**Background**

An assembly-line builder needs a powered rotary cam indexer: a flat dial that carries a round tooling plate through twelve stations and holds it still at each. It goes onto existing flat machine bases, under existing tooling plates. The maker is a gearbox shop building 300 a year. It has five-axis milling and ordinary grinding, but no grinder that can follow a curved cam track.

**Goals**

- Twelve equal steps, at least 50 a minute, with at least 0.2 s at rest in each cycle.
- Accelerate tooling of 150 kg m², or work against a steady 350 N m through the step.
- Carry 25 kN straight down on the dial, or a tilting moment of 1,500 N m.
- Stop each station within ±35 arcseconds (0.1 mm at 600 mm radius), without free play.
- If power fails, come to rest within 0.5 s and before another step begins.
- Tell the line's control once a cycle that the dial is at rest.

**Constraints**

- Base: four M12 bolts on 355.6 x 241.3 mm, with the dial axis 111 mm from the nearer pair along the long side. Nothing may reach below the base surface.
- Dial face 173.8 mm above the base; pilot 127 x 4.5 mm; six M10 threads on a 215.9 mm circle. The tooling plate overhangs the whole unit, so only the pilot may rise above the dial face.
- A service bundle 65 mm across passes up through the centre.
- Motor: the plant's standard, 750 W at 1,750 rpm, three-phase, fed by an inverter. It has the NEMA 56C pilot and bolt circle, on a slim face only 122.5 mm high.
- One free shaft end, 31.75 mm with a keyway for a 6.35 mm key, turning once per step, to drive a feeder.
- Envelope 500 x 600 x 200 mm, drive and shaft end included; 90 kg at most without oil.
- Indoor hall, 15 to 30 °C, two shifts.

# The design

**How long may the dial take to move?**

The motor turns at 1,750 rpm. A 30:1 reduction gives the camshaft 58 turns a minute, and with one step per turn that covers the 50 asked for. A cycle then lasts 1.03 s. If 270° of the turn move the dial and 90° hold it, the dial moves for 0.77 s and rests for 0.26 s.

An even split, 180° and 180°, would rest longer than anyone asked, and the tooling would pay for it. With a modified sine law the peak acceleration is 5.53 × 0.524 rad / 0.77² = 4.9 rad/s², so 150 kg m² needs about 730 N m. With 180° of motion that becomes 2.25 times as much, 1,640 N m. I take 270°.

**Cam and rollers without play**

I compare two cams. A barrel cam with rollers parallel to the dial axis has a parallel-sided rib, and moving it closer takes out no play. A globoidal cam has radial rollers that straddle a tapered rib, so closing the centres wedges it. I choose the globoidal cam: twelve rollers on a 228.6 mm circle, with the camshaft 155.6 mm from the dial axis.

The roller size follows from contact stress. 730 N m at 114.3 mm is 6.4 kN on one flank. With a 25.4 mm roller and about 14.75 mm of contact, 0.418 × √(6,400 × 206,000 / (14.75 × 12.7)) gives 1,110 MPa. Nitrided 31CrMoV9 bears 1,250 to 1,450 MPa for good. A 19 mm roller of the same width would reach 1,280 MPa, past the lower figure. With the flank's slant counted, the same rollers come to 1,220 MPa at 873 N m, and I take that torque as the unit's peak rating.

The housing will be aluminium, and its centres grow more than the iron and steel between them. I generate the flanks for centres 0.06 mm wider than cold, with 0.01 mm of preload. In dwell two rollers sit 15° either side of the line of centres, so the cold preload is 0.010 + 0.06 × sin 15° = 0.026 mm. At 30 K of warming about 0.013 mm is left.

The cam is turned and broached, then its tracks are milled from the bore. We cannot grind the moving flanks, so they are milled, nitrided and polished. The dwell flanks are simple enough to grind after nitriding, and they are the ones that place and lock the dial.

**A dial with a hole through it**

Dial and roller hub are one ductile iron casting. Seal land, bearing seat and bore are ground in one holding. A steel tube of 76.2 mm bore is pressed in, to pass the services and keep the oil out.

One thin four-point ball bearing, 228.6 x 279.4 x 25.4 mm, takes thrust, radial load and tilt in little height. At 4.9 rpm and 25 kN, counting thrust as radial load, 10⁶/(60 × 4.9) × (62/25)³ gives about 50,000 h. Tilt loads its worst ball like 4.37 × 1,500 / 0.254 = 25.8 kN of thrust, for much the same life, and pulls on the retaining ring's eight M8 screws: 4 × 1,500 / (8 × 0.3016) = 2.5 kN on the worst one, against about 11 kN of preload.

The ring can shift 0.3 mm each way until the cam drags evenly. Only then are ring and housing reamed together and dowelled.

**The housing**

It is frame and oil tank in one A356 sand casting, hardened to T6, with walls of 9 to 23 mm and 1° of draft from a parting at the top. In iron its estimated 12 kg would become about 32 kg and take the unit to 100 kg. At 300 a year a pattern and cores are reasonable; dies are not.

The camshaft goes in from the rear through a 110 mm bore, which passes the 108 mm cam. All its seats are bored from that side in one holding. A cast iron cartridge closes the bore, carries the rear taper bearing and sits on a shim that sets the bearings. The camshaft is 42CrMo4, and its front end is the feeder's drive.

**A motor between the base and the tooling plate**

This shapes the whole drive. A worm reducer gives 30:1 in one stage and sits on the camshaft through a keyed hollow hub. With 50 mm centres and the camshaft 70 mm up, there are two obvious places for the worm:

- Above the wheel, the motor axis is at 120 mm. This motor's slim flange reaches 61 mm further, to 181 mm, and fouls the tooling plate.
- Below the wheel, the axis is at 20 mm, and the same flange goes 41 mm into the base.

I put the worm below and raise the motor with three spur gears of 22, 23 and 22 teeth. Its axis is then at 62 mm and the flange clears the base by 0.75 mm. The motor points left, behind the housing. Pointing right, it would make the unit about 614 mm wide.

The motor's 4.1 N m gives 4.1 × 0.98 × 30 × 0.77 = 92.8 N m at the camshaft; I count on 92. The tooling asks 730 × 0.99 × 30/270 = 80 N m at most, before friction. A steady 350 N m asks 350 × 0.195 = 68 N m at the cam's steepest point.

Worm and wheel are bought as a matched set. The spur gears are hobbed and nitrided. The reducer case is sand cast with fins; adapter, reducer cover, worm cap and motor bell are turned or milled from 6061, which needs no more patterns. Shims and plates are laser cut. Bearings, seals, rollers, keys, oil fittings, switch and motor are bought.

The motor has a 2 N m spring brake. The cam cannot stop the tooling by itself if power goes in mid-step. A trip cam on the camshaft presses a switch for 20° each side of mid-dwell, and that is the rest signal.

**Order of assembly**

1. Front bearing cup, then the built-up camshaft from behind, then cartridge and shim.
2. Dial with tube, bearing, clamp ring and rollers, lowered with the cam in dwell.
3. Retaining ring: shifted, screwed down, reamed and dowelled. Then the dial's seals, access cover and plugs.
4. Adapter on the cartridge. The reducer is built and run in on the bench with its motor, then slid onto the shaft.
5. Trip cam, switch and guard. Every station is measured before shipping.

**Check against the brief**

- Twelve steps, 50 a minute, 0.2 s at rest: met, with 58 a minute and 0.26 s.
- 150 kg m²: not shown. Of 92 N m it takes 80, and friction brings it to an estimated 90; that must be measured, and the inverter's short overload confirmed.
- Steady 350 N m: met by calculation, 68 N m; an estimated 76 of the 92 with friction.
- 25 kN down, 1,500 N m tilt: met by calculation at the bearing and ring screws.
- ±35 arcseconds: to be tested at every station. I expect about ±27.
- No free play at the stations from 15 to 30 °C: to be tested. With an estimated 20 K of running heat in a 30 °C hall the dwell flanks keep their preload, but the housing's growth uses up nearly all of the 0.08 mm set in the camshaft's bearings. Shims in steps of 0.05 mm can leave up to 0.02 mm of play there, so finer ones are needed.
- Rest within 0.5 s of a power cut: to be tested. I estimate 0.4 s, with no new step after a cut in mid-step. But in the 30 ms that the brake takes to close the cam turns 10°, so a cut just before a step still starts it; the buyer must say if that may be.
- Rest signal: met; it comes within 20° of mid-dwell, and the dial rests within 45°.
- Two shifts: shown for cam and dial bearing; the lives of rollers, worm set and switch, pressed 3,500 times an hour, must be asked of their makers.
- Base bolts, dial face, pilot and threads: met as given.
- Nothing below the base: met, with 0.5 mm under the drive, so the base must really be flat.
- Nothing but the pilot above the dial face: met. The retaining ring is 0.8 mm below it and the vent 3.8 mm.
- Service bundle: met, 76.2 mm bore.
- Motor face and free shaft end: met, for this slim motor; an ordinary round 56C face, about 165 mm across, would reach into the base. What the feeder takes comes off the same 92 N m, of which the full 150 kg m² leaves only about 2 N m at its peak, so the feeder's torque must be asked of the buyer.
- Envelope: met, 441 x 519 x 178 mm of 500 x 600 x 200.
- Mass: met on an estimate of 80 kg of 90.

Some weak spots stay open. The moving flanks are unground and may stray by as much as their preload, so the first cams must be measured. Each cam takes about seven hours of five-axis milling, 2,100 a year for the maker to confirm. A power cut in mid-step is the hardest load on the cam: I estimate 1,540 MPa where the flank bears 1,620 MPa for rare loads, so a stronger brake would do harm. That is too close for an estimate: the braking torque must be measured, and the brake eased if it is higher. There is no overload clutch; near dwell the cam multiplies torque so much that limiting the motor protects nothing. Tooling that can jam needs its own clutch on the dial; whether the buyer's can is still to be asked. Changing a roller means lifting the dial out.

design.py (build123d, millimetres) builds the pieces and their assembly, and ends with product, the parts list, where each made piece names the folder of its shop programs. Its other words: bodies: what moves as one, the first standing still; joins: how the copies of a body hold; joints: a tree, each at 0 in the pose drawn; flexible: thin and springy; couples: gears, screws, belts and cables; followers: pushed along until they touch; cables: drawn only; order: each copy with the way it comes from, and how far; show: about six seconds of the product at work; stands: false if it is held, hung or bolted down; mounted: what a wall, door or bench holds; pushed: stays until it is moved on; carries: the load of its use; yearly: how many are made in a year; spec: the ratings, loads, sizes and flows of such a product; turn: leaves its place by turning; lead: screwed in along its way; drives: what moves each axis; tools: tool points with their payload; fills: oil, gas, sand, potting or vacuum in a vessel, not drawn. Part 1 of 4:

FILE: design.py
"""Powered rotary cam indexer: 12 stops, 270 degrees of motion, right-hand globoidal cam, 30:1 worm reducer."""
import math

from build123d import *


# ---- Main axes: the dial turns about z, the camshaft about y, worm and motor about x
CENTRES = 155.6  # dial to camshaft
AXIS_Z = 70  # camshaft and followers above the feet
WORM_CENTRES = 50  # the worm lies under its wheel
WORM_Y = 223  # middle plane of the reducer
MOTOR_Y, MOTOR_Z = -12, -8  # from the middle of the worm wheel: spur gears raise the motor until its flange clears the base
BASE_GAP = 0.5  # nothing but the housing's soles comes nearer to the base
CAM_POSE = 209  # degrees past mid-dwell; at mid-dwell the keyway points away from the dial

# ---- Fits and threads
SLIP = 0.03  # off a spigot or shaft that slides in
PRESS = 0.09  # on a ground tube in a ground bore
SPIGOT_PLAY = 0.07  # f7 in H7, off a wide pilot that centres a cover or flange
SEAL_GRIP, RUBBER_GRIP = 0.09, 0.25  # on a seal's steel case, and on a rubber-covered one
OUTPUT_SEAL_GRIP = 0.55  # on its rubber jacket (ISO 6194: 0.25 to 0.55); the aluminium ring outgrows it by 0.16 at 60 K
JOURNAL = 0.017  # k5 to m5, on a bearing's seat
KEY_ROOM, KEYWAY_CORNER = 0.15, 0.5  # over a key's back, and the radius in a hardened hub
SHIM = 0.5  # a pack that is chosen in steps of 0.05 to set a pair of bearings; drawn and cut as one leaf
DRAFT = math.tan(math.radians(1.5))  # of cast walls
BLEND, WIDE_BLEND, CAST_EDGE = 3, 4, 2  # radii of cast corners: inside, inside between main walls, and outside
EDGE, MOUTH_EDGE = 0.5, 0.4  # broken edges, and those of holes
LEAD_IN = 1.2  # where a seal, an O-ring or a bearing enters a bore
LEAD_IN_W = LEAD_IN * math.tan(math.radians(30))
UNDERCUT = (2, 0.3)  # width and depth, where a ground journal meets its shoulder
REAM_STOCK = 0.2  # on a drilled hole's diameter
CENTRE_D = 7  # centre holes of 60 degrees
PITCH = {2.5: 0.45, 4: 0.7, 5: 0.8, 6: 1, 8: 1.25, 10: 1.5, 12: 1.75}
CLEAR = {4: 4.5, 6: 6.6, 8: 9, 12: 13.5}
COUNTERBORE = {6: 11, 8: 13.5}
CAP_HEAD = {2.5: (4.5, 2), 4: (7, 3), 5: (8.5, 4), 6: (10, 5), 8: (13, 6)}  # ISO 4762: head and socket
CAP_SCREWS = {"Ring screw": (8, 40), "Cartridge screw": (6, 20), "Adapter screw": (8, 25), "Tie screw": (8, 110),
              "Reducer cover screw": (6, 16), "Worm cap screw": (6, 20), "Bell screw": (6, 25), "Plate screw": (6, 16), "Switch screw": (4, 30),
              "Guard screw": (6, 12), "Lead clip screw": (5, 6), "Signal box screw": (4, 35), "Terminal strip screw": (2.5, 12)}
STUD_SCREW, TRIP_SCREW = (8, 10), (6, 6)  # ISO 4026
CLAMP_SCREW, BRASS_TIP = (6, 10), (2.9, 1.4)  # a set screw, and the diameter and length of its tip
SUNK_HEAD, COVER_SCREW_L = 13.44, 20  # ISO 10642 M6
G14, G38, G12 = (13.157, 1.337), (16.662, 1.337), (20.955, 1.814)  # ISO 228: diameter and pitch
PIPE_CORE = {G14: 11.8, G38: 15.25, G12: 19}
PLUG_L, PORT_THREAD_L, SEALING_RING_T = 12, 14, 1.5

# ---- Bought bearings and seals: bore, outside, width
OUTPUT_BEARING = (228.6, 279.4, 25.4)  # 9 x 11 x 1 in, four-point contact; over 30,000 h under the rated thrust or tilt
OUTPUT_BALL, OUTPUT_BALLS, BALL_CIRCLE, OUTPUT_CORNER = 12.7, 42, 254, 1.5
CAM_BEARING = (35, 72, 18.25)  # 30207
CAM_ROLLERS = dict(cone=17, cup=15, corner=1.5, d=9, n=17, angle=14, lean=12, apex=-116, reach=128)
WORM_BEARING = (17, 26, 25)  # NKXR 17, needles and thrust rollers; one at each end of the worm
WORM_THRUST = (30, 9, 2.75)  # its thrust part: outside, height, and the shaft washer's thickness
QUILL_BEARING, QUILL_BEARING_SPLIT, QUILL_BEARING_CORNER = (25, 37, 7), 28.8, 0.3  # 6805
QUILL_JOURNAL_D = QUILL_BEARING[0] + 0.01  # k5
IDLER_BEARING, IDLER_CUP_WALL = (10, 14, 10), 0.5  # HK 1010
NEEDLE_GRIP = 0.02  # off the seat of a needle bearing
HUB_BEARING = (45, 75, 16)  # 6009
HUB_BEARING_SPLIT, HUB_BEARING_CORNER = 54.6, 1
HUB_SEAT_D = HUB_BEARING[1] - 0.02  # N7, in aluminium
HUB_SHIM = (60, 74.75, 1)  # DIN 988, 60 x 75 d12; chosen so that the wheel's throat stands over the worm
OUTPUT_SEAL = (247.65, 279.4, 9.5)
CAMSHAFT_SEAL = (31.75, 54, 9.5)
TUBE_SEAL = (90, 110, 12)
HUB_SEAL = (45, 62, 8)
QUILL_SEAL, QUILL_SEAL_SINK = (25, 40, 7), 2
O_RING, WORM_O_RING, FACE_O_RING = (106, 2.5), (27, 2.5), (280, 2.5)  # bore and cord
O_GROOVE_W, O_RING_Z, WORM_O_RING_Z = 3.4, -7, -5  # under the flange
FACE_GLAND_H = 1.9  # round the output bearing, under the retaining ring's skirt
SEAL_SHEET, OUTPUT_SEAL_GAP, CAMSHAFT_SEAL_GAP = 1.2, 7.5, 1.1  # steel cases, and the rubber that shows inside them
JACKET_Z, JACKET_T = 2, 1  # below its bare steel rim the output seal is covered with rubber

# ---- Bought fittings
GREASE_NIPPLE_D, GREASE_NIPPLE_L = 6, 5.5  # DIN 71412 A: its thread
WINDOW_D, WINDOW_T, WINDOW_Z = 17, 3, 3  # of the sight glass
LEAD_CLIP = dict(d=8, width=12, band=0.8, liner=1.5, hole=5.3, screw_at=12.5, end=18.5, wrap=281)  # DIN 3016
CLIP_BEND, CLIP_GAP, CLIP_LIP = 1.5, 0.2, 1.2
M16, M20 = (16, 1.5), (20, 1.5)  # EN 60423 entry threads
GLAND = dict(flats=18, height=21, thread=6, bore=9)
STRIP = dict(poles=3, pitch=8, width=16.5, body=6.4, height=13, wire_z=3.4, entry=4.4, entry_l=2, hole=2.7, screw_at=4.2)

# ---- Housing
TOP, TOP_EDGE = 140, 0.8  # the milled top, and the chamfer round it
UNDER = 10  # underside, between the feet
WALL, RIGHT_WALL, REAR_WALL = 9, 12, 23
FLOOR, CEILING = 19, 128
HOUSING_DRAFT = 1  # degrees; the mould parts at the top, and every upright face leans in below it
LEAN = math.tan(math.radians(HOUSING_DRAFT))
CHAMBER_R = 138.5  # at the underside
CHAMBER_TOP_R = CHAMBER_R + (TOP - UNDER) * LEAN
BOX_X0, BOX_X1, BOX_Y = 81.5, 229, 135.5  # the cam box's end walls are milled back from the chamber's
FLANGE_R, FLANGE_Y, FLANGE_X, FLANGE_T, FLANGE_CORNER = 181, 158.75, 76.5, 15, 12
BELLY_X, BELLY_Z, BELLY_W = 140, 3.5, 28  # the end walls dip under the bearing bores
FOOT_X0, FOOT_X1, FOOT_H, PAD_H, FOOT_CORNER = -128.5, 260, 18, 19, 12
FOOT_WALL_X = BOX_X1 - (TOP - PAD_H) * LEAN  # the right wall, where its feet meet it
LEFT_FOOT_X, LEFT_FOOT_Y, RIGHT_FOOT_X, RIGHT_FOOT_Y = -37, 58, 168, 72  # inner ends
LEFT_PAD_X, LEFT_PAD_Y, RIGHT_PAD_Y, PAD_CORNER = -100, 96, 102, 5
PAD_STOCK, PAD_MILL_D = 2, 12  # the pads are cast high and milled from the side
BOLT_X, BOLT_Y, BOLT_CHAMFER = (-111, 244.6), 120.65, 1.2
FOOT_DOWEL = (-115.3, 98.5, 9.5)  # x, y, diameter
RIB_ANGLE, RIB_T, RIB_FOOT_R, RIB_TOP_R = 149, 10, 143.5, 173  # braces under the flange
SCREW_BOSS_R, SCREW_BOSS_Z = 8, 115  # for the two ring screws that stand over a wall
FLANGE_HOLE_L = 27  # the other ring screws' holes go through, and the dowels' too, so that they can be driven out
WELL_R, WELL_L = 143, 8  # the output bearing stands on this recess's floor, with room to swing the dial in
HAUNCH_R, COLLAR_R, COLLAR_Z = 156, 158, 120  # a haunch under the flange and a collar under the ceiling carry that floor and the ring's screws
BOSS_Y = 104  # inner end of the camshaft's bearing seats
SUMP = (92, 156, 12)  # access opening under the cam and its corners
RIM_Z = 30  # top of the screw rim and the seal boss
GUTTER_W = 24  # drains the wheel chamber through that rim
COVER_Z = 7.5  # raised seat of the access cover
COVER, COVER_CORNER = (136, 200, 6), 20
GASKET_T, GASKET_GAP = 1, 0.8  # as cut, and as squeezed
COVER_SCREWS = [(sx * 58, y) for sx in (-1, 1) for y in (-55, 0, 55)] + [(sx * 38, sy * 90) for sx in (-1, 1) for sy in (-1, 1)]
FILL_Y, FILL_Z, FILL_HEX, FILL_HEAD, FILL_COLLAR_D = -76, 118, 19, 14, 22
DRAIN_Y, DRAIN_Z = 27.5, 20
PLUG_SEAT_D, PLUG_SINK = 24, 2  # spot faces for the sealing rings
SIGHT_X, SIGHT_BOSS_D, SIGHT_SEAT_D = -143, 36, 28
TUBE_HOLE_D, CAM_WAY_L = 98, 200  # the tube and the cam pass through these; the cartridge's bore runs on under the collar, past the cam's front end
CAGE_ROOM = (63, 2.5)  # behind a bearing cup
RING_THREAD_L, LID_THREAD_L, COVER_THREAD_L = 19, 16, 15  # every screw has two diameters of thread in the aluminium

# ---- Retaining ring and dial
RING_D, RING_H, RING_EDGE = 317.5, 33, 1
RING_SCREW_R, RING_SCREWS, RING_SINK = 150.8, 8, 9
RING_SINK_D, RING_SHIFT = 14, 0.3  # until it is dowelled the ring can shift so far each way, to bring the dial to the cam's centres
SKIRT_R, SKIRT_L = WELL_R - RING_SHIFT, WELL_L - FACE_GLAND_H
RING_SEAT_D = OUTPUT_BEARING[1] - 0.1  # R7, tight until the aluminium is 35 K warmer; it runs about 20 K warm
RING_SEAT_H = OUTPUT_BEARING[2] - WELL_L - 0.03  # the foot is ground to suit each bearing, so that the lip nips it
RING_LIP_D = 270  # holds the bearing down
GREASE_ANGLE, GREASE_Z, GREASE_WAY_D = 101, 19.7, 2.5  # a way leads through the lip to the output bearing
NIPPLE_FLAT, NIPPLE_FLAT_Z, NIPPLE_THREAD_L = 0.3, 13, 8  # a flat on the rim seats the nipple
DOWEL, DOWEL_PILOT_D = (8, 50), 6.6  # ring and housing come to assembly with pilot holes, and are reamed there together
DOWEL_Z, DOWEL_GRIP = 122, 0.03  # a piece that keeps a dowel is reamed under size
SEAL_TOP = 171.5
DIAL_TOP, PILOT_D, PILOT_H = 173.8, 127, 4.5
DIAL_HOLE_R, DIAL_HOLES, DIAL_HOLE_TURN = 107.95, 6, 30
PILOT_HOLE_R, PILOT_DOWEL_TURN = 55, -15  # four threads, and two reamed holes midway between them
PILOT_DOWEL = (12, 20)  # H7, for the tooling plate's ISO 8734 dowels
BEARING_Z = TOP - WELL_L  # underside of the output bearing
HUB_R, HUB_Z = 105.5, 50  # follower hub
HOLLOW_R, HOLLOW_Z, HOLLOW_CORNER = 68, 133, 10  # the hub is cored out from below
DIAL_THREADS = {"tooling": (10, 15), "pilot": (12, 24)}  # size and depth
CLAMP_D, CLAMP_T, CLAMP_THREAD, SPANNER_HOLE = 244, 16, (220, 2), (6, 6)  # the clamp ring is a lock nut, M220 x 2
CLAMP_Z = 9  # its set screws and spanner holes, from the clamping face
CLAMP_RELIEF = (4, 217)  # width and diameter, where the dial's thread runs out
CLAMP_GAP = 0.5  # the seat is so much shorter than the bearing, so that the clamp ring squeezes it
TUBE_BORE = 76.2
TUBE_Z, TUBE_LAND = 7, 20  # lower end, and the length that is ground for the seal

# ---- Cam and followers
STOPS, MOTION = 12, 270
STEP, DWELL = 360 // STOPS, 360 - MOTION
FOLLOWER_R, ROLLER_D, ROLLER_W = 114.3, 25.4, 15.9
STUD_D, STUD_GRIP, STUD_L, STUD_SEAT_R, STUD_SCREW_R, NEEDLES_D = 15.875, 0.025, 26, 104.5, 91, 19
STUD_HOLE_L, STUD_SPOT_D = STUD_L + 2, NEEDLES_D + 3
STUD_VENT_D = 6  # lets the air out, into the hub's hollow
PULLER_THREAD = (8, 12)  # in each stud's head: a worn follower is drawn out from outside with the tube in place, by 22 kN of a puller screw's 35
CAM_D, CAM_L, CAM_BORE = 108, 120, 42
CREST_R, ROOT_R, ROOT_CORNER = 107, 126, 4  # rib's crest and groove's floor, from the dial's axis; the cutter's corners begin beyond the roller's tread
# The flanks are generated at the centres of a housing that is 38 K warm, with an even preload. Cold, the rib wedges 0.026 in dwell and 0.014 to 0.04 in motion;
# at the running 20 K, 0.017 and 0.012 to 0.024; play begins at 52 K.
PRELOAD, WARM_CENTRES = 0.01, CENTRES + 0.06
RELIEF = 0.8  # behind a roller, so that it rolls on one flank only
CROSSOVER = 3  # within so many degrees of the line of centres a roller changes flanks, while its two neighbours carry
FLARE_FROM = 6  # degrees off that line from which the idle flank leans away: the rib can wedge, and the dial lifts out in dwell
ENTRY, ENTRY_RELIEF = (STEP + CROSSOVER, 38), 0.3  # between these angles the flanks fall back, so that a roller enters and leaves without a blow
RIB_END, RIB_TRIM = 45, (16, 8)  # degrees from the keyway at which the outer ribs run out, and the cutter and depth that blunt them

# ---- Camshaft
SHAFT_D, SHAFT_FRONT, SHAFT_REAR = 31.75, -198, 310
INCH_KEY, INCH_KEY_L, INCH_KEY_FLOOR, FRONT_KEYWAY_L = 6.35, 76.2, 12.4, 50  # ANSI B17.1, 1/4 in square key
INCH_KEYWAY_R = INCH_KEY_FLOOR + INCH_KEY + KEY_ROOM
SLIM_Y = BOX_Y + 18  # behind its seal the shaft is eased for the reducer's hub
CUP_Y = 122  # backs of the bearing cups
SPACER_D, SPACER_T = 44, 4
NUT, NUT_PITCH, NUT_FACE_D, NUT_SLOT = (40, 58, 9), 1.5, 50, (6, 2.5)  # DIN 981 KM8
WASHER_D, WASHER_T, TABS, TAB_W, TAB_RISE, TONGUE_R = 62, 1.25, 13, 5.8, 2.3, 17.6  # DIN 5406 MB8
TONGUE_FLOOR = 17  # of the slots in the shaft's threads
CAM_KEY = (12, 8, 50)  # DIN 6885 A
CAM_KEY_FLOOR, CAM_KEYWAY_R = CAM_BORE / 2 - 5, CAM_BORE / 2 + 3.3
CONE_Y = CUP_Y - CAM_BEARING[2]
THREAD_Y = (CAM_L / 2 - 3, CONE_Y - SPACER_T)
RELIEF_Y, RELIEF_D = THREAD_Y[0] - 4, 37.6  # the threads run out under the cam
TONGUE_SLOT_Y, TONGUE_SLOT_L = sum(THREAD_Y) / 2, THREAD_Y[1] - THREAD_Y[0] + NUT_SLOT[0]

# ---- Cartridge and reducer cover share spigot, O-ring and screw circle
SPIGOT_D, LID_D, LID_SCREW_R, LID_SCREWS, LID_SINK = 110, 138, 62, 6, 6.5
CARTRIDGE_T, REDUCER_COVER_T = 12, 10
CARTRIDGE_SCREWS = 8  # they hold the cam's thrust and the drive's torque
CARTRIDGE_Y = BOX_Y + SHIM

# ---- Reducer adapter
ADAPTER_Y, ADAPTER_D, ADAPTER_FLAT, ADAPTER_LIP = 136.5, 172, 75.5, 3
ADAPTER_BLEND, ADAPTER_BEVEL = 4, 4
ADAPTER_LOW_FLAT, ADAPTER_NOTCH_W = 68, 70  # the lower flat clears the base, lip and all, and the skirt is open there
ADAPTER_SCREW_R, ADAPTER_SCREWS, ADAPTER_SINK, ADAPTER_BORE = 45, 6, 9, 44
ADAPTER_THREAD_L, TIE_THREAD_L = 17, 18
CASE_PILOT_D, CASE_PILOT_H = 72, 3

# ---- Reducer case, from the middle of the worm wheel
CASE_FRONT, CASE_REAR = -56, 48
CASE_L = CASE_REAR - CASE_FRONT
REDUCER_COVER_Y = CASE_REAR + SHIM
RIM_R, RIM_T, DRUM_R = 87.5, 8, 76
FINS, FIN_PITCH, FIN_TIP, FIN_ROOT, FIN_BLEND = 9, 11.9, 2.4, 5.5, 2.5
VENT_Y, VENT_Z, VENT_PAD_END, VENT_CAP_D, VENT_H = 0, 83, 14, 17.5, 15.5  # its top stays 3.8 under the tooling plate
TIE_R, TIE_ANGLES, TIE_BOSS_R = 78, (-7, 28), 8.5  # in the right cheek
LEDGE_Z = 46  # flat top of the left wall, which holds the spur gears
LEDGE_TIE, TIE_SINK, TIE_NOTCH_R = (-66.5, 38), 10, 8
CASE_SOLE = BASE_GAP - AXIS_Z  # rim and drum are cut off flat underneath
CASE_ROOM_R, CASE_ROOM_END, CASE_ROOM_X, CASE_FLOOR, CASE_MOUTH_Y = 67, 28, -47, -60, 24
HUB_SHOULDER_Y, HUB_END, HUB_BOSS_D = 26, 60, 87
BARREL_X, BARREL_FACE_Z, BARREL_BORE = 74, -19, 31  # the milled ends of the worm's barrel, the right one's top, and the bore
WORM_SEAT_X, WORM_SEAT_L, WORM_BOSS_X, WORM_BOSS_Z = 42, 13, 39, -28  # where the worm's bearings bear, the left one's seat, and the corner of their bosses
CASE_DRAIN, CASE_LEVEL = (-39, -58), (-34, -30)  # y and z, beside the worm cap
CASE_FILL = (77, -25, 20)  # a port in the side, as the tooling plate covers the vent
CASE_PARTING = TIE_R * math.sin(math.radians(TIE_ANGLES[0]))  # the mould parts at the lower tie screw
PORT_SEAT_D, CASE_PORT_L, CASE_WAY_L = 22, 26, 40
CASE_THREAD_L, BARREL_THREAD_L = 13.5, 15  # the cover's holes stay blind over the worm

# ---- Worm gear: a matched set from a gear maker, with a ground worm and a hobbed wheel
MODULE, TEETH, WORM_PITCH_D, PRESSURE_ANGLE, BACKLASH = 2.5, 30, 22.5, 20, 0.15
LEAD = math.pi * MODULE
LEAD_ANGLE = math.degrees(math.atan(MODULE / WORM_PITCH_D))
ROLLING_R = WORM_CENTRES - MODULE * TEETH / 2  # where on the worm the wheel's pitch circle rolls
WHEEL_W, WHEEL_BORE, WHEEL_BOSS_D = 20, 50, 66
WHEEL_KEY = (14, 9, 40)  # DIN 6885 A
WHEEL_KEY_FLOOR, WHEEL_KEYWAY_R = WHEEL_BORE / 2 - 5.5, WHEEL_BORE / 2 + 3.8
WHEEL_SPACER, HUB_COLLAR_D = (45, 55, 3), 54  # DIN 988 S; the wheel lies between it and the hub's collar
WHEEL_END = HUB_SHOULDER_Y - WHEEL_SPACER[2]
WORM_L, WORM_NECK_X, WORM_NECK_D = 44, 26, 16
WORM_COLLAR_X = WORM_SEAT_X - WORM_THRUST[1]
WHEEL_D, WHEEL_CHAMFER, THROAT_R = 85, 2, WORM_PITCH_D / 2 - MODULE
CREST_ROOM, ROOT_DIP = 0.2 * MODULE, 0.1 * MODULE  # over each crest, and the more in the middle of the wheel's round root
WORM_TIP_R, WORM_ROOT_R = WORM_PITCH_D / 2 + MODULE, THROAT_R - CREST_ROOM
WORM_SLOPE = math.tan(math.radians(PRESSURE_ANGLE)) / math.cos(math.radians(LEAD_ANGLE))  # of the flanks, in a plane through the axis
WORM_CAP_D, WORM_CAP_T, WORM_CAP_FLAT = 60, 8, 19
WORM_CAP_SCREWS = [(sx * 12, sy * 20) for sx in (-1, 1) for sy in (-1, 1)]

# ---- Spur gears, 1:1 through an idler. Places are up and to the rear from the motor's axis, depths from the case's left end
GEAR_MODULE, GEAR_TEETH, IDLER_TEETH, GEAR_W, GEAR_BACKLASH = 1.25, 22, 23, 12, 0.06
QUILL_SHIFT, QUILL_CENTRES = 0.5, 28.71  # the pinion's roots stand clear of its journal; its centres to the idler follow from that
IDLER_CENTRES = GEAR_MODULE * (GEAR_TEETH + IDLER_TEETH) / 2
WORM_AT = Vector(-WORM_CENTRES - MOTOR_Z, -MOTOR_Y)
IDLER_SWING = math.degrees(math.acos((WORM_AT.length ** 2 + QUILL_CENTRES ** 2 - IDLER_CENTRES ** 2) / (2 * WORM_AT.length * QUILL_CENTRES)))
IDLER_AT = WORM_AT.normalized().rotate(Axis.Z, -IDLER_SWING) * QUILL_CENTRES
IDLER_PIN, IDLER_PIN_SINK, IDLER_WASHER = (10, 36), 10, (10, 16, 1)  # ISO 8734 and DIN 988; the pin also locates the bell
GEAR_ROOM_D, GEAR_ROOM_L = 34, GEAR_W + 2 * IDLER_WASHER[2]
GEAR_X = BARREL_X - GEAR_ROOM_L + IDLER_WASHER[2]  # the gears' inner faces, from the wheel's middle
GEAR_BORE, GEAR_HUB_D, GEAR_L, GEAR_HUB_ROOM = 12, 22, 18, (26, 10)  # of the gear on the worm
GEAR_KEY = (4, 4, 16)  # DIN 6885 A
GEAR_KEY_FLOOR, GEAR_KEYWAY_R, GEAR_KEYWAY_CORNER = GEAR_BORE / 2 - 2.5, GEAR_BORE / 2 + 1.8, 0.16
CIRCLIP = dict(groove=11.5, slot=1.1, t=1, back=1.8, lug=3.3, hole=1.7)  # DIN 471, 12 x 1
QUILL_WAY_D, QUILL_WAY_L, OIL_WAY, OIL_WAY_L = 27, 18, (-29, 27, 6), 24  # through the gear room's floor: for the quill's closed end, and under the oil

# ---- Motor bell, laid out like the gears
BELL_L, BELL_FLANGE_T, BELL_RECESS, BELL_SINK = 26, 10, 4.5, 13
BELL_EAR_T, BELL_SPOT_D, BELL_BOLT_HOLE = 8, 24, 10.5
BELL_NECK, BELL_CORNER = [(29, -30), (-38, -30), (CASE_SOLE - MOTOR_Z, -8), (CASE_SOLE - MOTOR_Z, 24), (-36, 46), (-4, 46), (29, 30)], 8
BELL_SCREWS = [(20, -22), (20, 22), (-44, -11), (-38, 34)]
BELL_DOWEL, BELL_DOWEL_AT, BELL_PIN_HOLE_L = (6, 20), (-22, -22), 12.5
BELL_DOWEL_HOLE = BELL_DOWEL[0] + 0.1  # the idler pin sets the gears' centres; the dowel only keeps the bell from turning about it
BELL_GASKET_T, BELL_GASKET_GAP = 0.5, 0.4  # as cut, and as squeezed
MOTOR_X = BARREL_X + BELL_GASKET_GAP + BELL_L

# ---- Brake motor with a NEMA 56C face
C_PILOT_D, C_PILOT_H, C_BOLT_R, C_BOLT, C_STUD_L, C_NUT = 114.3, 3.2, 74.6, (9.525, 1.588), 28.6, (14.3, 8.3)
C_FACE_D, C_EAR_R, C_EAR_BLEND, C_EAR_T = 122.5, 8.5, 12, 11  # the flanges of motor and bell are round, with an ear for each stud
MOTOR_SHAFT_D, MOTOR_SHAFT_L, MOTOR_KEY, MOTOR_KEY_L, MOTOR_KEY_AT, MOTOR_KEY_FLOOR = 15.875, 52, 4.76, 35, 31, 5.2
QUILL_X, QUILL_KEYWAY_END, QUILL_KEYWAY_R = MOTOR_X - 5, MOTOR_X - MOTOR_SHAFT_L, MOTOR_KEY_FLOOR + MOTOR_KEY + KEY_ROOM
QUILL_FLOOR, QUILL_END, QUILL_CORNER = QUILL_KEYWAY_END - 2, 44, 0.8
MOTOR_D, MOTOR_L, ROTOR_D, ROTOR_L, BRAKE_D, BRAKE_L = 112, 135, 56, 80, 88, 42
TERMINALS_AT, TERMINAL_BOX, TERMINAL_BOX_H, TERMINAL_TURN = 72, 52, 28, -15
MOTOR_CORE_D, POWER_PLUG_D, POWER_PLUG_L, POWER_PLUG_THREAD_L = 2.5, 23, 26, 9

# ---- Cycle switch, from the camshaft's axis
PLATE_X, PLATE_Z, PLATE_T = (-90, -22), (-38, 45), 6
PLATE_ARM = (-52, 30, -68, -32)  # carries the signal box, under the guard
PLATE_SCREWS, PLATE_THREAD_L = [(-43, -19), (-30, 36)], 14
SWITCH_X, SWITCH_Z, SWITCH_T = (-100, -55), (-35, 20), 25.4
SWITCH_SCREWS = [(-82, 6), (-82, -19.4)]
OUTLET_X = -62  # the leads leave the switch's top
SIGNAL_BOX, SIGNAL_BOX_AT, SIGNAL_BOX_CORNER = (76, 36, 29), (-8, -50), 3
SIGNAL_ROOM, SIGNAL_ROOM_L, SIGNAL_PORT_Z = (64, 28, 10.5), 19.5, 11  # its hollow and the corners of that, and the height of gland and socket
SIGNAL_BOX_SCREWS = [(sx * 33.5, sy * 13.5) for sx in (-1, 1) for sy in (-1, 1)]
STRIP_SCREWS, STRIP_THREAD_L = [(0, side * STRIP["pitch"] / 2) for side in (-1, 1)], 6.4
SOCKET_PINS, SOCKET_L = [(1.77, 1.77), (-1.77, 1.77), (-1.77, -1.77), (1.77, -1.77)], 12  # pins 1 to 4 of a male M12, A-coded, IEC 61076-2-101
SOCKET = dict(thread=(12, 1), flats=19, collar=3, height=13, cup=8.2, cup_l=9, key_w=1.4, key_r=3, pin=1, pin_l=6.5)
SWITCH_PINS = (1, 2, 4)  # IEC 60947-5-2: common, normally closed, normally open; pin 3 is the line's 0 V and stays free
TRIP_R, TRIP_LOBE_R, TRIP_W = 22, 26, 16
TRIP_FOOT, TRIP_CREST = 136, 168  # degrees from the set screw to the ramps' ends
PLUNGER_TIP, PLUNGER_D, PLUNGER_STROKE = 24, 9, 3
LEAD_D, PIGTAIL_D = 3.8, 1.4
LEAD_CLIP_AT = (-72, -30)  # its screw
PLATE_THREADS = ((SWITCH_SCREWS + [(SIGNAL_BOX_AT[0] + x, SIGNAL_BOX_AT[1] + z) for x, z in SIGNAL_BOX_SCREWS], 4), ([LEAD_CLIP_AT], 5))
GUARD_T, GUARD_HALF, GUARD_H, GUARD_X = 1.5, 29.5, 34, (-53, 51)  # over the trip cam and the shaft's end
GUARD_NOTCH_X, GUARD_GAP, GUARD_CORNER = -20, 1, 2  # the side walls step over the plate
GUARD_SCREWS = [(41, -16), (41, 16)]

UP = (Align.CENTER, Align.CENTER, Align.MIN)
DOWN = (Align.CENTER, Align.CENTER, Align.MAX)
FLIP = Rot(180, 0, 0)


# ---- Features used on many pieces

def polar(r, angle):
    return r * math.cos(math.radians(angle)), r * math.sin(math.radians(angle))


def circle_of(r, n, start=0):
    return [Rot(0, 0, start + 360 * k / n) * Pos(r, 0, 0) for k in range(n)]


def turned(*points, mode=Mode.ADD):
    """Revolves an outline of (radius, z) about z."""
    with BuildSketch(Plane.XZ) as outline:
        Polygon(*points, align=None)
    revolve(outline.sketch, axis=Axis.Z, mode=mode)


def span(x0, x1, y0, y1, corner=0, mode=Mode.ADD):
    """A rectangle between its sides."""
    with Locations(((x0 + x1) / 2, (y0 + y1) / 2)):
        if corner:
            RectangleRounded(abs(x1 - x0), abs(y1 - y0), corner, mode=mode)
        else:
            Rectangle(abs(x1 - x0), abs(y1 - y0), mode=mode)


def drill(places, d, depth):
    """Holes that go down each place's z."""
    with Locations(*places):
        Cylinder(d / 2, depth, align=DOWN, mode=Mode.SUBTRACT)


def tap(places, d, depth):
    """Blind metric threads, drilled three pitches deeper."""
    drill(places, d, depth)
    drill(places, round(d - PITCH[d], 1), depth + 3 * PITCH[d])


def ream(places, d, depth):
    """Blind holes for dowels, drilled a little deeper."""
    drill(places, d, depth)
    drill(places, d - REAM_STOCK, depth + 1)


def counterbore(places, d, sink, depth):
    drill(places, CLEAR[d], depth)
    drill(places, COUNTERBORE[d], sink)


def lead_in(places, d):
    with Locations(*places):
        Cone(d / 2, d / 2 + LEAD_IN_W, LEAD_IN, align=DOWN, mode=Mode.SUBTRACT)


def break_mouths(places, d):
    with Locations(*places):
        Cone(d / 2, d / 2 + MOUTH_EDGE, MOUTH_EDGE, align=DOWN, mode=Mode.SUBTRACT)


def keyseat(floor, middle, width, length):
    """A round-ended keyseat in a shaft along z, with its floor at that x."""
    with BuildSketch(Plane.YZ.offset(floor)) as slot:
        with Locations((0, middle)):
            SlotOverall(length, width, rotation=90)
    extrude(slot.sketch, amount=math.copysign(width, floor), mode=Mode.SUBTRACT)


def keyway(roof, z0, z1, width, corner=0):
    """A keyway on the +x side of a bore along z."""
    with BuildSketch(Plane.XY.offset(z0)) as slot:
        span(0, roof, -width / 2, width / 2, corner)
    extrude(slot.sketch, amount=z1 - z0, mode=Mode.SUBTRACT)


def o_groove(r, ring, z):
    """Outline points of an O-ring's groove in a spigot, from above."""
    half = O_GROOVE_W / 2
    return [(r, z + half), (ring[0] / 2, z + half), (ring[0] / 2, z - half), (r, z - half)]


def undercut(r, z):
    """Outline points from a shoulder at z up to its ground journal."""
    width, depth = UNDERCUT
    return [(r - depth, z), (r - depth, z + width / 2), (r, z + width)]


def centre_hole(z):
    """Outline points from the axis to a shaft's end at z."""
    return [(0, z - math.copysign(CENTRE_D / 2 / math.tan(math.radians(30)), z)), (CENTRE_D / 2, z)]


def flipped(points):
    """Outline points, mirrored at z = 0."""
    return [(r, -z) for r, z in reversed(points)]


def both_halves(half):
    """An outline that is alike on both sides of z = 0."""
    return flipped(half) + half


def hexagon(flats, z, height, mode=Mode.ADD):
    with BuildSketch(Plane.XY.offset(z)) as outline:
        RegularPolygon(flats / 2, 6, major_radius=False)
    extrude(outline.sketch, amount=height, mode=mode)


def folded(plane, thickness, *points):
    """The section of a sheet along its middle line, with bends of one thickness."""
    with BuildSketch(plane) as section:
        with BuildLine():
            FilletPolyline(*points, radius=1.5 * thickness)
        trace(line_width=thickness)
    return section.sketch


def corners_at(sketch, *points):
    return [sketch.vertices().sort_by_distance(point)[0] for point in points]


def cove(u, v, r):
    """The section of a blend in the corner at u, v, open toward +u and +v."""
    span(u - r, u + r, v - r, v + r)
    with Locations((u + r, v + r)):
        Circle(r, mode=Mode.SUBTRACT)


def inside_corners(builder, edges):
    """Those edges at which the two faces stand toward each other."""
    borders = [(face, set(face.edges())) for face in builder.faces()]

    def inside(edge):
        normals = [face.normal_at(edge @ 0.5) for face, border in borders if edge in border]
        return normals[0].get_angle(normals[-1]) > 30 and builder.part.is_inside(edge @ 0.5 + (normals[0] - normals[-1]) / 10)
    return edges.filter_by(inside)


def to_rear(x, y, z):
    """A place whose z points to the rear; to_front, to_right, to_left and to_floor likewise."""
    return Pos(x, y, z) * Rot(-90, 0, 0)


def to_front(x, y, z):
    return Pos(x, y, z) * Rot(90, 0, 0)


def to_right(x, y, z):
    return Pos(x, y, z) * Rot(0, 90, 0)


def to_left(x, y, z):
    return Pos(x, y, z) * Rot(0, -90, 0)


def to_floor(x, y, z):
    return Pos(x, y, z) * Rot(180, 0, 0)


def on(face, places):
    return [face * place for place in places]


RING_CIRCLE = circle_of(RING_SCREW_R, RING_SCREWS, 180 / RING_SCREWS)
BLIND_RING_CIRCLE, OPEN_RING_CIRCLE = [RING_CIRCLE[1], RING_CIRCLE[-2]], [RING_CIRCLE[0], *RING_CIRCLE[2:-2], RING_CIRCLE[-1]]
DOWEL_CIRCLE = circle_of(RING_SCREW_R, 2, 90)
DIAL_CIRCLE = circle_of(DIAL_HOLE_R, DIAL_HOLES, DIAL_HOLE_TURN)
PILOT_CIRCLE = circle_of(PILOT_HOLE_R, 4, PILOT_DOWEL_TURN + 45)
PILOT_DOWEL_CIRCLE = circle_of(PILOT_HOLE_R, 2, PILOT_DOWEL_TURN)
CLAMP_SCREWS, SPANNER_HOLES = ([place * to_right(0, 0, CLAMP_Z) for place in circle_of(CLAMP_D / 2, 3, start)] for start in (0, 60))
STUD_SEATS = [place * to_right(0, 0, 0) for place in circle_of(STUD_SEAT_R, STOPS, STEP / 2)]
STUD_SCREW_CIRCLE = circle_of(STUD_SCREW_R, STOPS, STEP / 2)
LID_CIRCLE = circle_of(LID_SCREW_R, LID_SCREWS)
CARTRIDGE_CIRCLE = circle_of(LID_SCREW_R, CARTRIDGE_SCREWS, 180 / CARTRIDGE_SCREWS)
ADAPTER_CIRCLE = circle_of(ADAPTER_SCREW_R, ADAPTER_SCREWS, 180 / ADAPTER_SCREWS)
TIE_PLACES = [Pos(x, -z) for x, z in (*[polar(TIE_R, angle) for angle in TIE_ANGLES], LEDGE_TIE)]
WORM_CAP_PLACES, BELL_PLACES = ([Pos(place) for place in screws] for screws in (WORM_CAP_SCREWS, BELL_SCREWS))
C_CIRCLE, POWER_PINS = circle_of(C_BOLT_R, 4, 45), circle_of(5.5, 6)
RIB_ENDS = [Pos(*polar(CAM_D / 2, -RIB_END), CAM_L / 2), to_floor(*polar(CAM_D / 2, RIB_END), -CAM_L / 2)]
GREASE_PORT = Rot(0, 0, GREASE_ANGLE) * to_right(RING_D / 2 - NIPPLE_FLAT, 0, GREASE_Z)
FILL_PORT = to_right(BOX_X1 - PLUG_SINK, FILL_Y, FILL_Z)
DRAIN_PORT = to_right(FOOT_WALL_X - PLUG_SINK, DRAIN_Y, DRAIN_Z)
SIGHT_PORT = to_left(SIGHT_X, 0, AXIS_Z)
PLUG_RIMS = [(to_right(BOX_X1 - (TOP - z) * LEAN, y, z), PLUG_SEAT_D) for y, z in ((FILL_Y, FILL_Z), (DRAIN_Y, DRAIN_Z))]  # where the spot faces meet the cast wall
SIGHT_RIM = (SIGHT_PORT * Pos(0, 0, PLUG_SINK), SIGHT_SEAT_D)
CASE_FRONT_FACE, CASE_REAR_FACE = to_front(0, CASE_FRONT, 0), to_rear(0, CASE_REAR, 0)
BARREL_END, GEAR_FACE = to_right(BARREL_X, 0, -WORM_CENTRES), to_left(-BARREL_X, MOTOR_Y, MOTOR_Z)
VENT_PORT = Pos(0, VENT_Y, VENT_Z)
CASE_DRAIN_PORT, LEVEL_PORT, CASE_FILL_PORT = to_right(BARREL_X, *CASE_DRAIN), to_right(BARREL_X, *CASE_LEVEL), to_right(*CASE_FILL)
PLUGGED_PORTS = [CASE_DRAIN_PORT, LEVEL_PORT, CASE_FILL_PORT]
MOTOR_ENTRY = Rot(0, 0, TERMINAL_TURN) * to_floor(0, (MOTOR_D + TERMINAL_BOX_H) / 2 + 1, -TERMINALS_AT - TERMINAL_BOX / 2)
GLAND_PORT, SOCKET_PORT = to_left(-SIGNAL_BOX[0] / 2, 0, SIGNAL_PORT_Z), to_right(SIGNAL_BOX[0] / 2, 0, SIGNAL_PORT_Z)


# ---- Housing

def round_boss(r, height):
    """It stands on z = 0 and ends below in a half ball."""
    with BuildPart() as boss:
        with BuildSketch(Plane.XZ):
            SlotCenterPoint((0, height), (0, 0), 2 * r)
            span(-r, 0, -r, height, mode=Mode.INTERSECT)
        revolve(axis=Axis.Z)
    return boss.part


def drafted(outline, z0, z1, true_at, way=1):
    """An outline extruded from z0 up to z1, with the housing's draft; it has its own size at the height true_at, and grows that way along z."""
    with BuildPart() as prisms:
        for face in outline.faces():
            with BuildPart() as prism:
                extrude(Pos(0, 0, z0) * face, amount=z1 - z0, dir=(0, 0, 1))
                draft(prism.faces().filter_by(Plane.XY, reverse=True), Plane.XY.offset(true_at), -way * HOUSING_DRAFT)
    return prisms.part

def housing_body():
    """The outside of the casting."""
    with BuildPart() as housing:
        with BuildSketch(mode=Mode.PRIVATE) as plan:  # wheel chamber and cam box
            Circle(CHAMBER_TOP_R)
            span(0, BOX_X1, -CHAMBER_TOP_R, CHAMBER_TOP_R)
        add(drafted(plan.sketch, UNDER, TOP, TOP))
        with BuildPart() as flange:
            with BuildSketch(mode=Mode.PRIVATE) as outline:
                Circle(FLANGE_R)
                span(-FLANGE_R - 1, FLANGE_X, -FLANGE_Y, FLANGE_Y, mode=Mode.INTERSECT)
                fillet(outline.vertices().group_by(Axis.X)[0], FLANGE_CORNER)
                fillet(outline.vertices().group_by(Axis.X)[-1], WIDE_BLEND)
            add(drafted(outline.sketch, TOP - FLANGE_T, TOP, TOP))
            fillet(flange.edges().group_by(Axis.Z)[0], CAST_EDGE)
        fillet(inside_corners(housing, housing.edges()), WIDE_BLEND)

        with BuildPart() as feet:  # left feet with their pads, blended into the chamber
            with BuildSketch(Plane.XZ) as section:
                Polygon((CHAMBER_R - WALL, UNDER), (CHAMBER_R, UNDER), (CHAMBER_TOP_R, TOP), (CHAMBER_R - WALL, TOP), align=None)
                span(CHAMBER_R - WALL, 2 * CHAMBER_R, UNDER, FOOT_H)
                fillet(corners_at(section, (CHAMBER_R, FOOT_H)), WIDE_BLEND)
            revolve(axis=Axis.Z)
            with BuildSketch(Plane.XY.offset(FOOT_H)) as pads:
                span(FOOT_X0 - EDGE, LEFT_PAD_X, LEFT_PAD_Y, FLANGE_Y)
                fillet(corners_at(pads, (FOOT_X0, LEFT_PAD_Y)), PAD_CORNER)
                fillet(corners_at(pads, (LEFT_PAD_X, LEFT_PAD_Y)), FOOT_CORNER + BLEND)
                mirror(about=Plane.XZ)
            extrude(amount=PAD_H + PAD_STOCK - FOOT_H)
            fillet(inside_corners(feet, feet.edges().filter_by(Plane.XY)), CAST_EDGE)
            with BuildSketch(mode=Mode.PRIVATE) as outline:
                span(FOOT_X0, 0, -BOX_Y, BOX_Y, FOOT_CORNER)
            add(drafted(outline.sketch, 0, RIM_Z, UNDER), mode=Mode.INTERSECT)
        with BuildPart(mode=Mode.PRIVATE) as rib:
            with BuildSketch(Plane.XZ):
                Polygon((CHAMBER_R - WALL, FOOT_H - 1), (RIB_FOOT_R, FOOT_H - 1), (RIB_TOP_R, CEILING), (CHAMBER_R - WALL, CEILING), align=None)
            extrude(amount=RIB_T / 2, both=True)
            draft(rib.faces().filter_by(Plane.XZ), Plane.XY.offset(AXIS_Z), -HOUSING_DRAFT)
            fillet(rib.edges().sort_by(SortBy.LENGTH)[-2:], BLEND)
        with Locations(Rot(0, 0, RIB_ANGLE), Rot(0, 0, -RIB_ANGLE)):
            add(rib.part)
        with Locations(*on(Pos(0, 0, SCREW_BOSS_Z), BLIND_RING_CIRCLE)):
            add(round_boss(SCREW_BOSS_R, CEILING - SCREW_BOSS_Z))
        fillet(inside_corners(housing, housing.edges()), BLEND)
        with BuildSketch(Plane.YZ.offset(SIGHT_X - PLUG_SINK)):  # the sight glass's boss runs up into the haunch, so that it draws
            (half, low), rise = polar(SIGHT_BOSS_D / 2, -HOUSING_DRAFT), SCREW_BOSS_Z - AXIS_Z
            with Locations((0, AXIS_Z)):
                Circle(SIGHT_BOSS_D / 2)
                Polygon((-half, low), (half, low), (half + rise * LEAN, low + rise), (-half - rise * LEAN, low + rise), align=None)
        extrude(amount=WALL + PLUG_SINK)
        fillet(housing.edges(Select.NEW).sort_by(Axis.Z)[:-1], CAST_EDGE)

        with BuildSketch(mode=Mode.PRIVATE) as outline:  # right feet
            for side in (-1, 1):
                span(RIGHT_FOOT_X, FOOT_X1, side * RIGHT_FOOT_Y, side * CHAMBER_R)
            fillet(outline.vertices().group_by(Axis.X)[-1], FOOT_CORNER)
        add(drafted(outline.sketch, UNDER, FOOT_H, UNDER))
        fillet(inside_corners(housing, housing.edges().filter_by_position(Axis.X, CENTRES, FOOT_X1)), WIDE_BLEND)
        with BuildPart():  # their pads
            with BuildSketch(Plane.XZ.offset(RIGHT_PAD_Y)):
                span(FOOT_WALL_X - CAST_EDGE, FOOT_X1 + 1, UNDER, PAD_H + PAD_STOCK)
                cove(FOOT_WALL_X, PAD_H + PAD_STOCK, CAST_EDGE)
            extrude(amount=FLANGE_Y - RIGHT_PAD_Y)
            with BuildSketch(Plane.YZ.offset(FOOT_WALL_X)):
                cove(-RIGHT_PAD_Y, FOOT_H, CAST_EDGE)
            extrude(amount=FOOT_X1 + 1 - FOOT_WALL_X)
            mirror(about=Plane.XZ)
            add(drafted(outline.sketch, UNDER, RIM_Z, UNDER), mode=Mode.INTERSECT)

        with BuildSketch(mode=Mode.PRIVATE) as soles:
            span(FOOT_X0, LEFT_FOOT_X, LEFT_FOOT_Y, BOX_Y)
            Circle(CHAMBER_R - WALL, mode=Mode.SUBTRACT)
            span(BOX_X1, FOOT_X1, RIGHT_FOOT_Y + FOOT_CORNER + WIDE_BLEND, CHAMBER_R)
            span(BOX_X0, BOX_X1, BOX_Y - BELLY_W, CHAMBER_R)
            fillet(corners_at(soles, (FOOT_X0, BOX_Y), (FOOT_X1, CHAMBER_R), (BOX_X1, BOX_Y - BELLY_W)), FOOT_CORNER)
            mirror(about=Plane.XZ)
        add(drafted(soles.sketch, 0, UNDER, UNDER))
        fillet(inside_corners(housing, housing.edges().filter_by_position(Axis.Z, UNDER - EDGE, UNDER + EDGE)), BLEND)
        with BuildSketch(Plane.XZ) as relief:  # between the feet the end walls stand clear of the base
            Polygon((BOX_X0 - WALL, 0), (BOX_X0 - WALL, UNDER), (BOX_X0 + 1, UNDER), (BELLY_X, BELLY_Z), (RIGHT_FOOT_X, BELLY_Z), (RIGHT_FOOT_X, 0), align=None)
            fillet(corners_at(relief, (RIGHT_FOOT_X, BELLY_Z)), BLEND)
        extrude(amount=FLANGE_Y, both=True, mode=Mode.SUBTRACT)
        with BuildSketch(Plane.XY.offset(COVER_Z)):
            with Locations((CENTRES, 0)):
                RectangleRounded(COVER[0], COVER[1], COVER_CORNER)
        extrude(amount=FLOOR - COVER_Z)
        fillet(housing.edges(Select.NEW), CAST_EDGE)
        neck = CHAMBER_R - WALL  # haunch, at 45 degrees
        turned((neck, TOP - FLANGE_T), (neck, TOP - FLANGE_T - HAUNCH_R + neck), (HAUNCH_R, TOP - FLANGE_T))
    return housing.part


def housing_room():
    """The cored oil room, less its bosses. It has the draft of the walls, and draws from its box along z."""
    with BuildPart() as room:
        with BuildSketch(mode=Mode.PRIVATE) as plan:  # cam box, between the walls that carry its bearings
            span(0, BOX_X1 - RIGHT_WALL, WALL - BOX_Y, BOX_Y - REAR_WALL)
        add(drafted(plan.sketch, RIM_Z, CEILING, CEILING))
        turned((0, COLLAR_Z), (COLLAR_R, COLLAR_Z), (COLLAR_R + TOP - COLLAR_Z, TOP), (0, TOP), mode=Mode.SUBTRACT)  # collar
        fillet(room.edges(), WIDE_BLEND)
        with BuildSketch(mode=Mode.PRIVATE) as plan:  # the front bearing's boss runs from floor to ceiling
            with Locations((CENTRES, -BOX_Y)):
                RectangleRounded(CAM_BEARING[1] + 2 * WALL, 2 * (BOX_Y - BOSS_Y), WALL)
        add(drafted(plan.sketch, FLOOR, TOP, TOP, -1), mode=Mode.SUBTRACT)
        fillet(room.edges(Select.NEW), BLEND)
        with BuildPart() as chamber:  # wheel chamber and gutter, round the boss of the tube's seal
            with BuildSketch(mode=Mode.PRIVATE) as plan:
                Circle(CHAMBER_R - WALL)
                span(BOX_X0, BOX_X1, -BOX_Y, BOX_Y, mode=Mode.SUBTRACT)
                span(0, BOX_X0, WALL - CHAMBER_R, CHAMBER_R - WALL)
                span(0, CENTRES, DRAIN_Y - GUTTER_W / 2, DRAIN_Y + GUTTER_W / 2)
                fillet(plan.vertices().filter_by_position(Axis.X, WALL, BOX_X1), WALL)
            add(drafted(plan.sketch, FLOOR, COLLAR_Z, FLOOR))
            with Locations((0, 0, RIM_Z)):
                Cone(TUBE_SEAL[1] / 2 + WALL + RIM_Z * LEAN, TUBE_SEAL[1] / 2 + WALL, RIM_Z, align=DOWN, mode=Mode.SUBTRACT)
            fillet(chamber.edges().filter_by(Plane.XY), WIDE_BLEND)
        with Locations((0, 0, TOP)):  # mouth
            Cone(CHAMBER_R - WALL + 2 * FLANGE_T * LEAN, CHAMBER_R - WALL, 2 * FLANGE_T, align=DOWN)
    return room.part


def upright_edges(side):
    """Head and foot of the two edges that bound a milled end wall: the cam box's corner, and the step to the chamber."""
    return [(Vector(BOX_X1, side * BOX_Y, TOP), Vector(FOOT_WALL_X + BLEND * LEAN, side * BOX_Y, PAD_H + BLEND)),
            (Vector(BOX_X0, side * CHAMBER_TOP_R, TOP), Vector(BOX_X0, side * (CHAMBER_R - UNDER * LEAN), 0))]


def make_housing():
    with BuildPart() as housing:
        add(housing_body())
        add(housing_room(), mode=Mode.SUBTRACT)
        with BuildSketch():  # end walls of the cam box
            for side in (-1, 1):
                span(BOX_X0, FOOT_X1 + 1, side * BOX_Y, side * FLANGE_Y)
        extrude(amount=TOP, mode=Mode.SUBTRACT)
        chamfer(housing.faces().sort_by(Axis.Z)[-1].outer_wire().edges(), TOP_EDGE)
        with BuildSketch(Plane.XY.offset(PAD_H)):  # pads under the bolt heads
            for side in (-1, 1):
                span(-FLANGE_R, LEFT_PAD_X + 1, side * (LEFT_PAD_Y - 1), side * FLANGE_Y, FOOT_CORNER)
        extrude(amount=PAD_STOCK, mode=Mode.SUBTRACT)
        with BuildSketch(Plane.YZ.offset(FOOT_WALL_X)):
            for side in (-1, 1):
                SlotCenterPoint((side * BOX_Y, PAD_H + PAD_MILL_D / 2), (side * (RIGHT_PAD_Y - 1), PAD_H + PAD_MILL_D / 2), PAD_MILL_D)
        extrude(amount=FOOT_X1 + 1 - FOOT_WALL_X, mode=Mode.SUBTRACT)
        drill([Pos(0, 0, TOP)], 2 * WELL_R, WELL_L)
        lead_in([Pos(0, 0, TOP)], 2 * WELL_R)
        tap(on(Pos(0, 0, TOP), BLIND_RING_CIRCLE), 8, RING_THREAD_L)
        drill(on(Pos(0, 0, TOP), OPEN_RING_CIRCLE), 8, FLANGE_HOLE_L)
        drill(on(Pos(0, 0, TOP), DOWEL_CIRCLE), DOWEL[0] - DOWEL_GRIP, FLANGE_HOLE_L)
        drill([to_floor(0, 0, UNDER)], TUBE_SEAL[1], TUBE_SEAL[2] + EDGE)
        drill([to_floor(0, 0, UNDER)], TUBE_HOLE_D, RIM_Z)
        rear = [to_rear(CENTRES, BOX_Y, AXIS_Z)]  # the camshaft's seats, in line
        drill([to_rear(CENTRES, CHAMBER_TOP_R, AXIS_Z)], ADAPTER_D, CHAMBER_TOP_R - BOX_Y)  # room for the adapter
        drill(rear, SPIGOT_D, CAM_WAY_L)
        drill(rear, CAM_BEARING[1], BOX_Y + CUP_Y)
        drill(rear, CAGE_ROOM[0], BOX_Y + CUP_Y + CAGE_ROOM[1])
        drill(rear, CAMSHAFT_SEAL[1], 2 * BOX_Y)
        lead_in(rear, SPIGOT_D)
        lead_in([to_front(CENTRES, -BOX_Y, AXIS_Z)], CAMSHAFT_SEAL[1])
        lead_in([to_floor(0, 0, UNDER)], TUBE_SEAL[1])
        tap(on(rear[0], CARTRIDGE_CIRCLE), 6, LID_THREAD_L)
        with BuildSketch(mode=Mode.PRIVATE) as opening:
            with Locations((CENTRES, 0)):
                RectangleRounded(*SUMP)
        add(drafted(opening.sketch, COVER_Z, RIM_Z, COVER_Z), mode=Mode.SUBTRACT)
        tap([to_floor(CENTRES + x, y, COVER_Z) for x, y in COVER_SCREWS], 6, COVER_THREAD_L)
        drill([port * Pos(0, 0, WALL) for port in (FILL_PORT, DRAIN_PORT)], PLUG_SEAT_D, WALL)
        drill([SIGHT_PORT * Pos(0, 0, WALL)], SIGHT_SEAT_D, WALL)
        drill([FILL_PORT], G38[0], PORT_THREAD_L)
        drill([DRAIN_PORT], G14[0], PORT_THREAD_L)
        drill([DRAIN_PORT], PIPE_CORE[G14], BOX_X1 - CENTRES)
        drill([SIGHT_PORT], G12[0], 2 * WALL)
        bolts = [Pos(x, side * BOLT_Y, PAD_H) for x in BOLT_X for side in (-1, 1)]
        drill(bolts, CLEAR[12], PAD_H)
        with Locations(*bolts):
            Cone(CLEAR[12] / 2, CLEAR[12] / 2 + BOLT_CHAMFER, BOLT_CHAMFER, align=DOWN, mode=Mode.SUBTRACT)
        dowels = [Pos(FOOT_DOWEL[0], side * FOOT_DOWEL[1], PAD_H) for side in (-1, 1)]
        drill(dowels, FOOT_DOWEL[2], PAD_H)
        break_mouths(dowels, FOOT_DOWEL[2])
        for rim, d in (*PLUG_RIMS, SIGHT_RIM):
            with Locations(rim):
                Cone(d / 2 - EDGE, d / 2 + 3 * EDGE, 4 * EDGE, mode=Mode.SUBTRACT)
        for side in (-1, 1):
            for head, foot in upright_edges(side):  # they are broken
                with BuildSketch(Plane(head + (EDGE, side * EDGE))) as bevel:
                    RegularPolygon(3 * EDGE, 4)
                extrude(bevel.sketch, amount=(foot - head).length, dir=(foot - head).normalized(), mode=Mode.SUBTRACT)
    return housing.part


def make_access_cover():
    with BuildPart() as cover:
        with BuildSketch():
            RectangleRounded(COVER[0], COVER[1], COVER_CORNER)
        extrude(amount=COVER[2])
        with Locations(*[(x, y, COVER[2]) for x, y in COVER_SCREWS]):
            CounterSinkHole(CLEAR[6] / 2, SUNK_HEAD / 2, counter_sink_angle=90)
    return cover.part


def make_cover_gasket():
    with BuildPart() as gasket:
        with BuildSketch():
            RectangleRounded(COVER[0], COVER[1], COVER_CORNER)
            RectangleRounded(*SUMP, mode=Mode.SUBTRACT)
            with Locations(*COVER_SCREWS):
                Circle(CLEAR[6] / 2, mode=Mode.SUBTRACT)
        extrude(amount=GASKET_T)
    return gasket.part


# ---- Dial group

def make_retaining_ring():
    r, seat, bore, lip, seal_seat = RING_D / 2, RING_SEAT_D / 2, OUTPUT_SEAL[1] / 2, RING_LIP_D / 2, SEAL_TOP - OUTPUT_SEAL[2] - TOP
    with BuildPart() as ring:
        turned((seat + EDGE, -SKIRT_L), (SKIRT_R, -SKIRT_L), (SKIRT_R, 0), (r - EDGE, 0), (r, EDGE), (r, RING_H - RING_EDGE), (r - RING_EDGE, RING_H),
               (bore + EDGE, RING_H), (bore, RING_H - 1), (bore, seal_seat), (lip, seal_seat), (lip, RING_SEAT_H), (seat, RING_SEAT_H), (seat, EDGE - SKIRT_L))
        with Locations(*on(Pos(0, 0, RING_H), RING_CIRCLE)):
            CounterBoreHole(CLEAR[8] / 2, RING_SINK_D / 2, RING_SINK)
        break_mouths(on(Pos(0, 0, RING_H), RING_CIRCLE), RING_SINK_D)
        with Locations(*on(Pos(0, 0, RING_H), DOWEL_CIRCLE)):
            CounterSinkHole((DOWEL[0] - DOWEL_GRIP) / 2, DOWEL[0] / 2 + EDGE, counter_sink_angle=90)
        with BuildSketch(Plane.XY.offset(NIPPLE_FLAT_Z).rotated((0, 0, GREASE_ANGLE))):
            span(r - NIPPLE_FLAT, r + 1, -r, r)
        extrude(amount=RING_H, mode=Mode.SUBTRACT)
        tap([GREASE_PORT], GREASE_NIPPLE_D, NIPPLE_THREAD_L)
        drill([GREASE_PORT], GREASE_WAY_D, (RING_D - RING_LIP_D) / 2)
    return ring.part
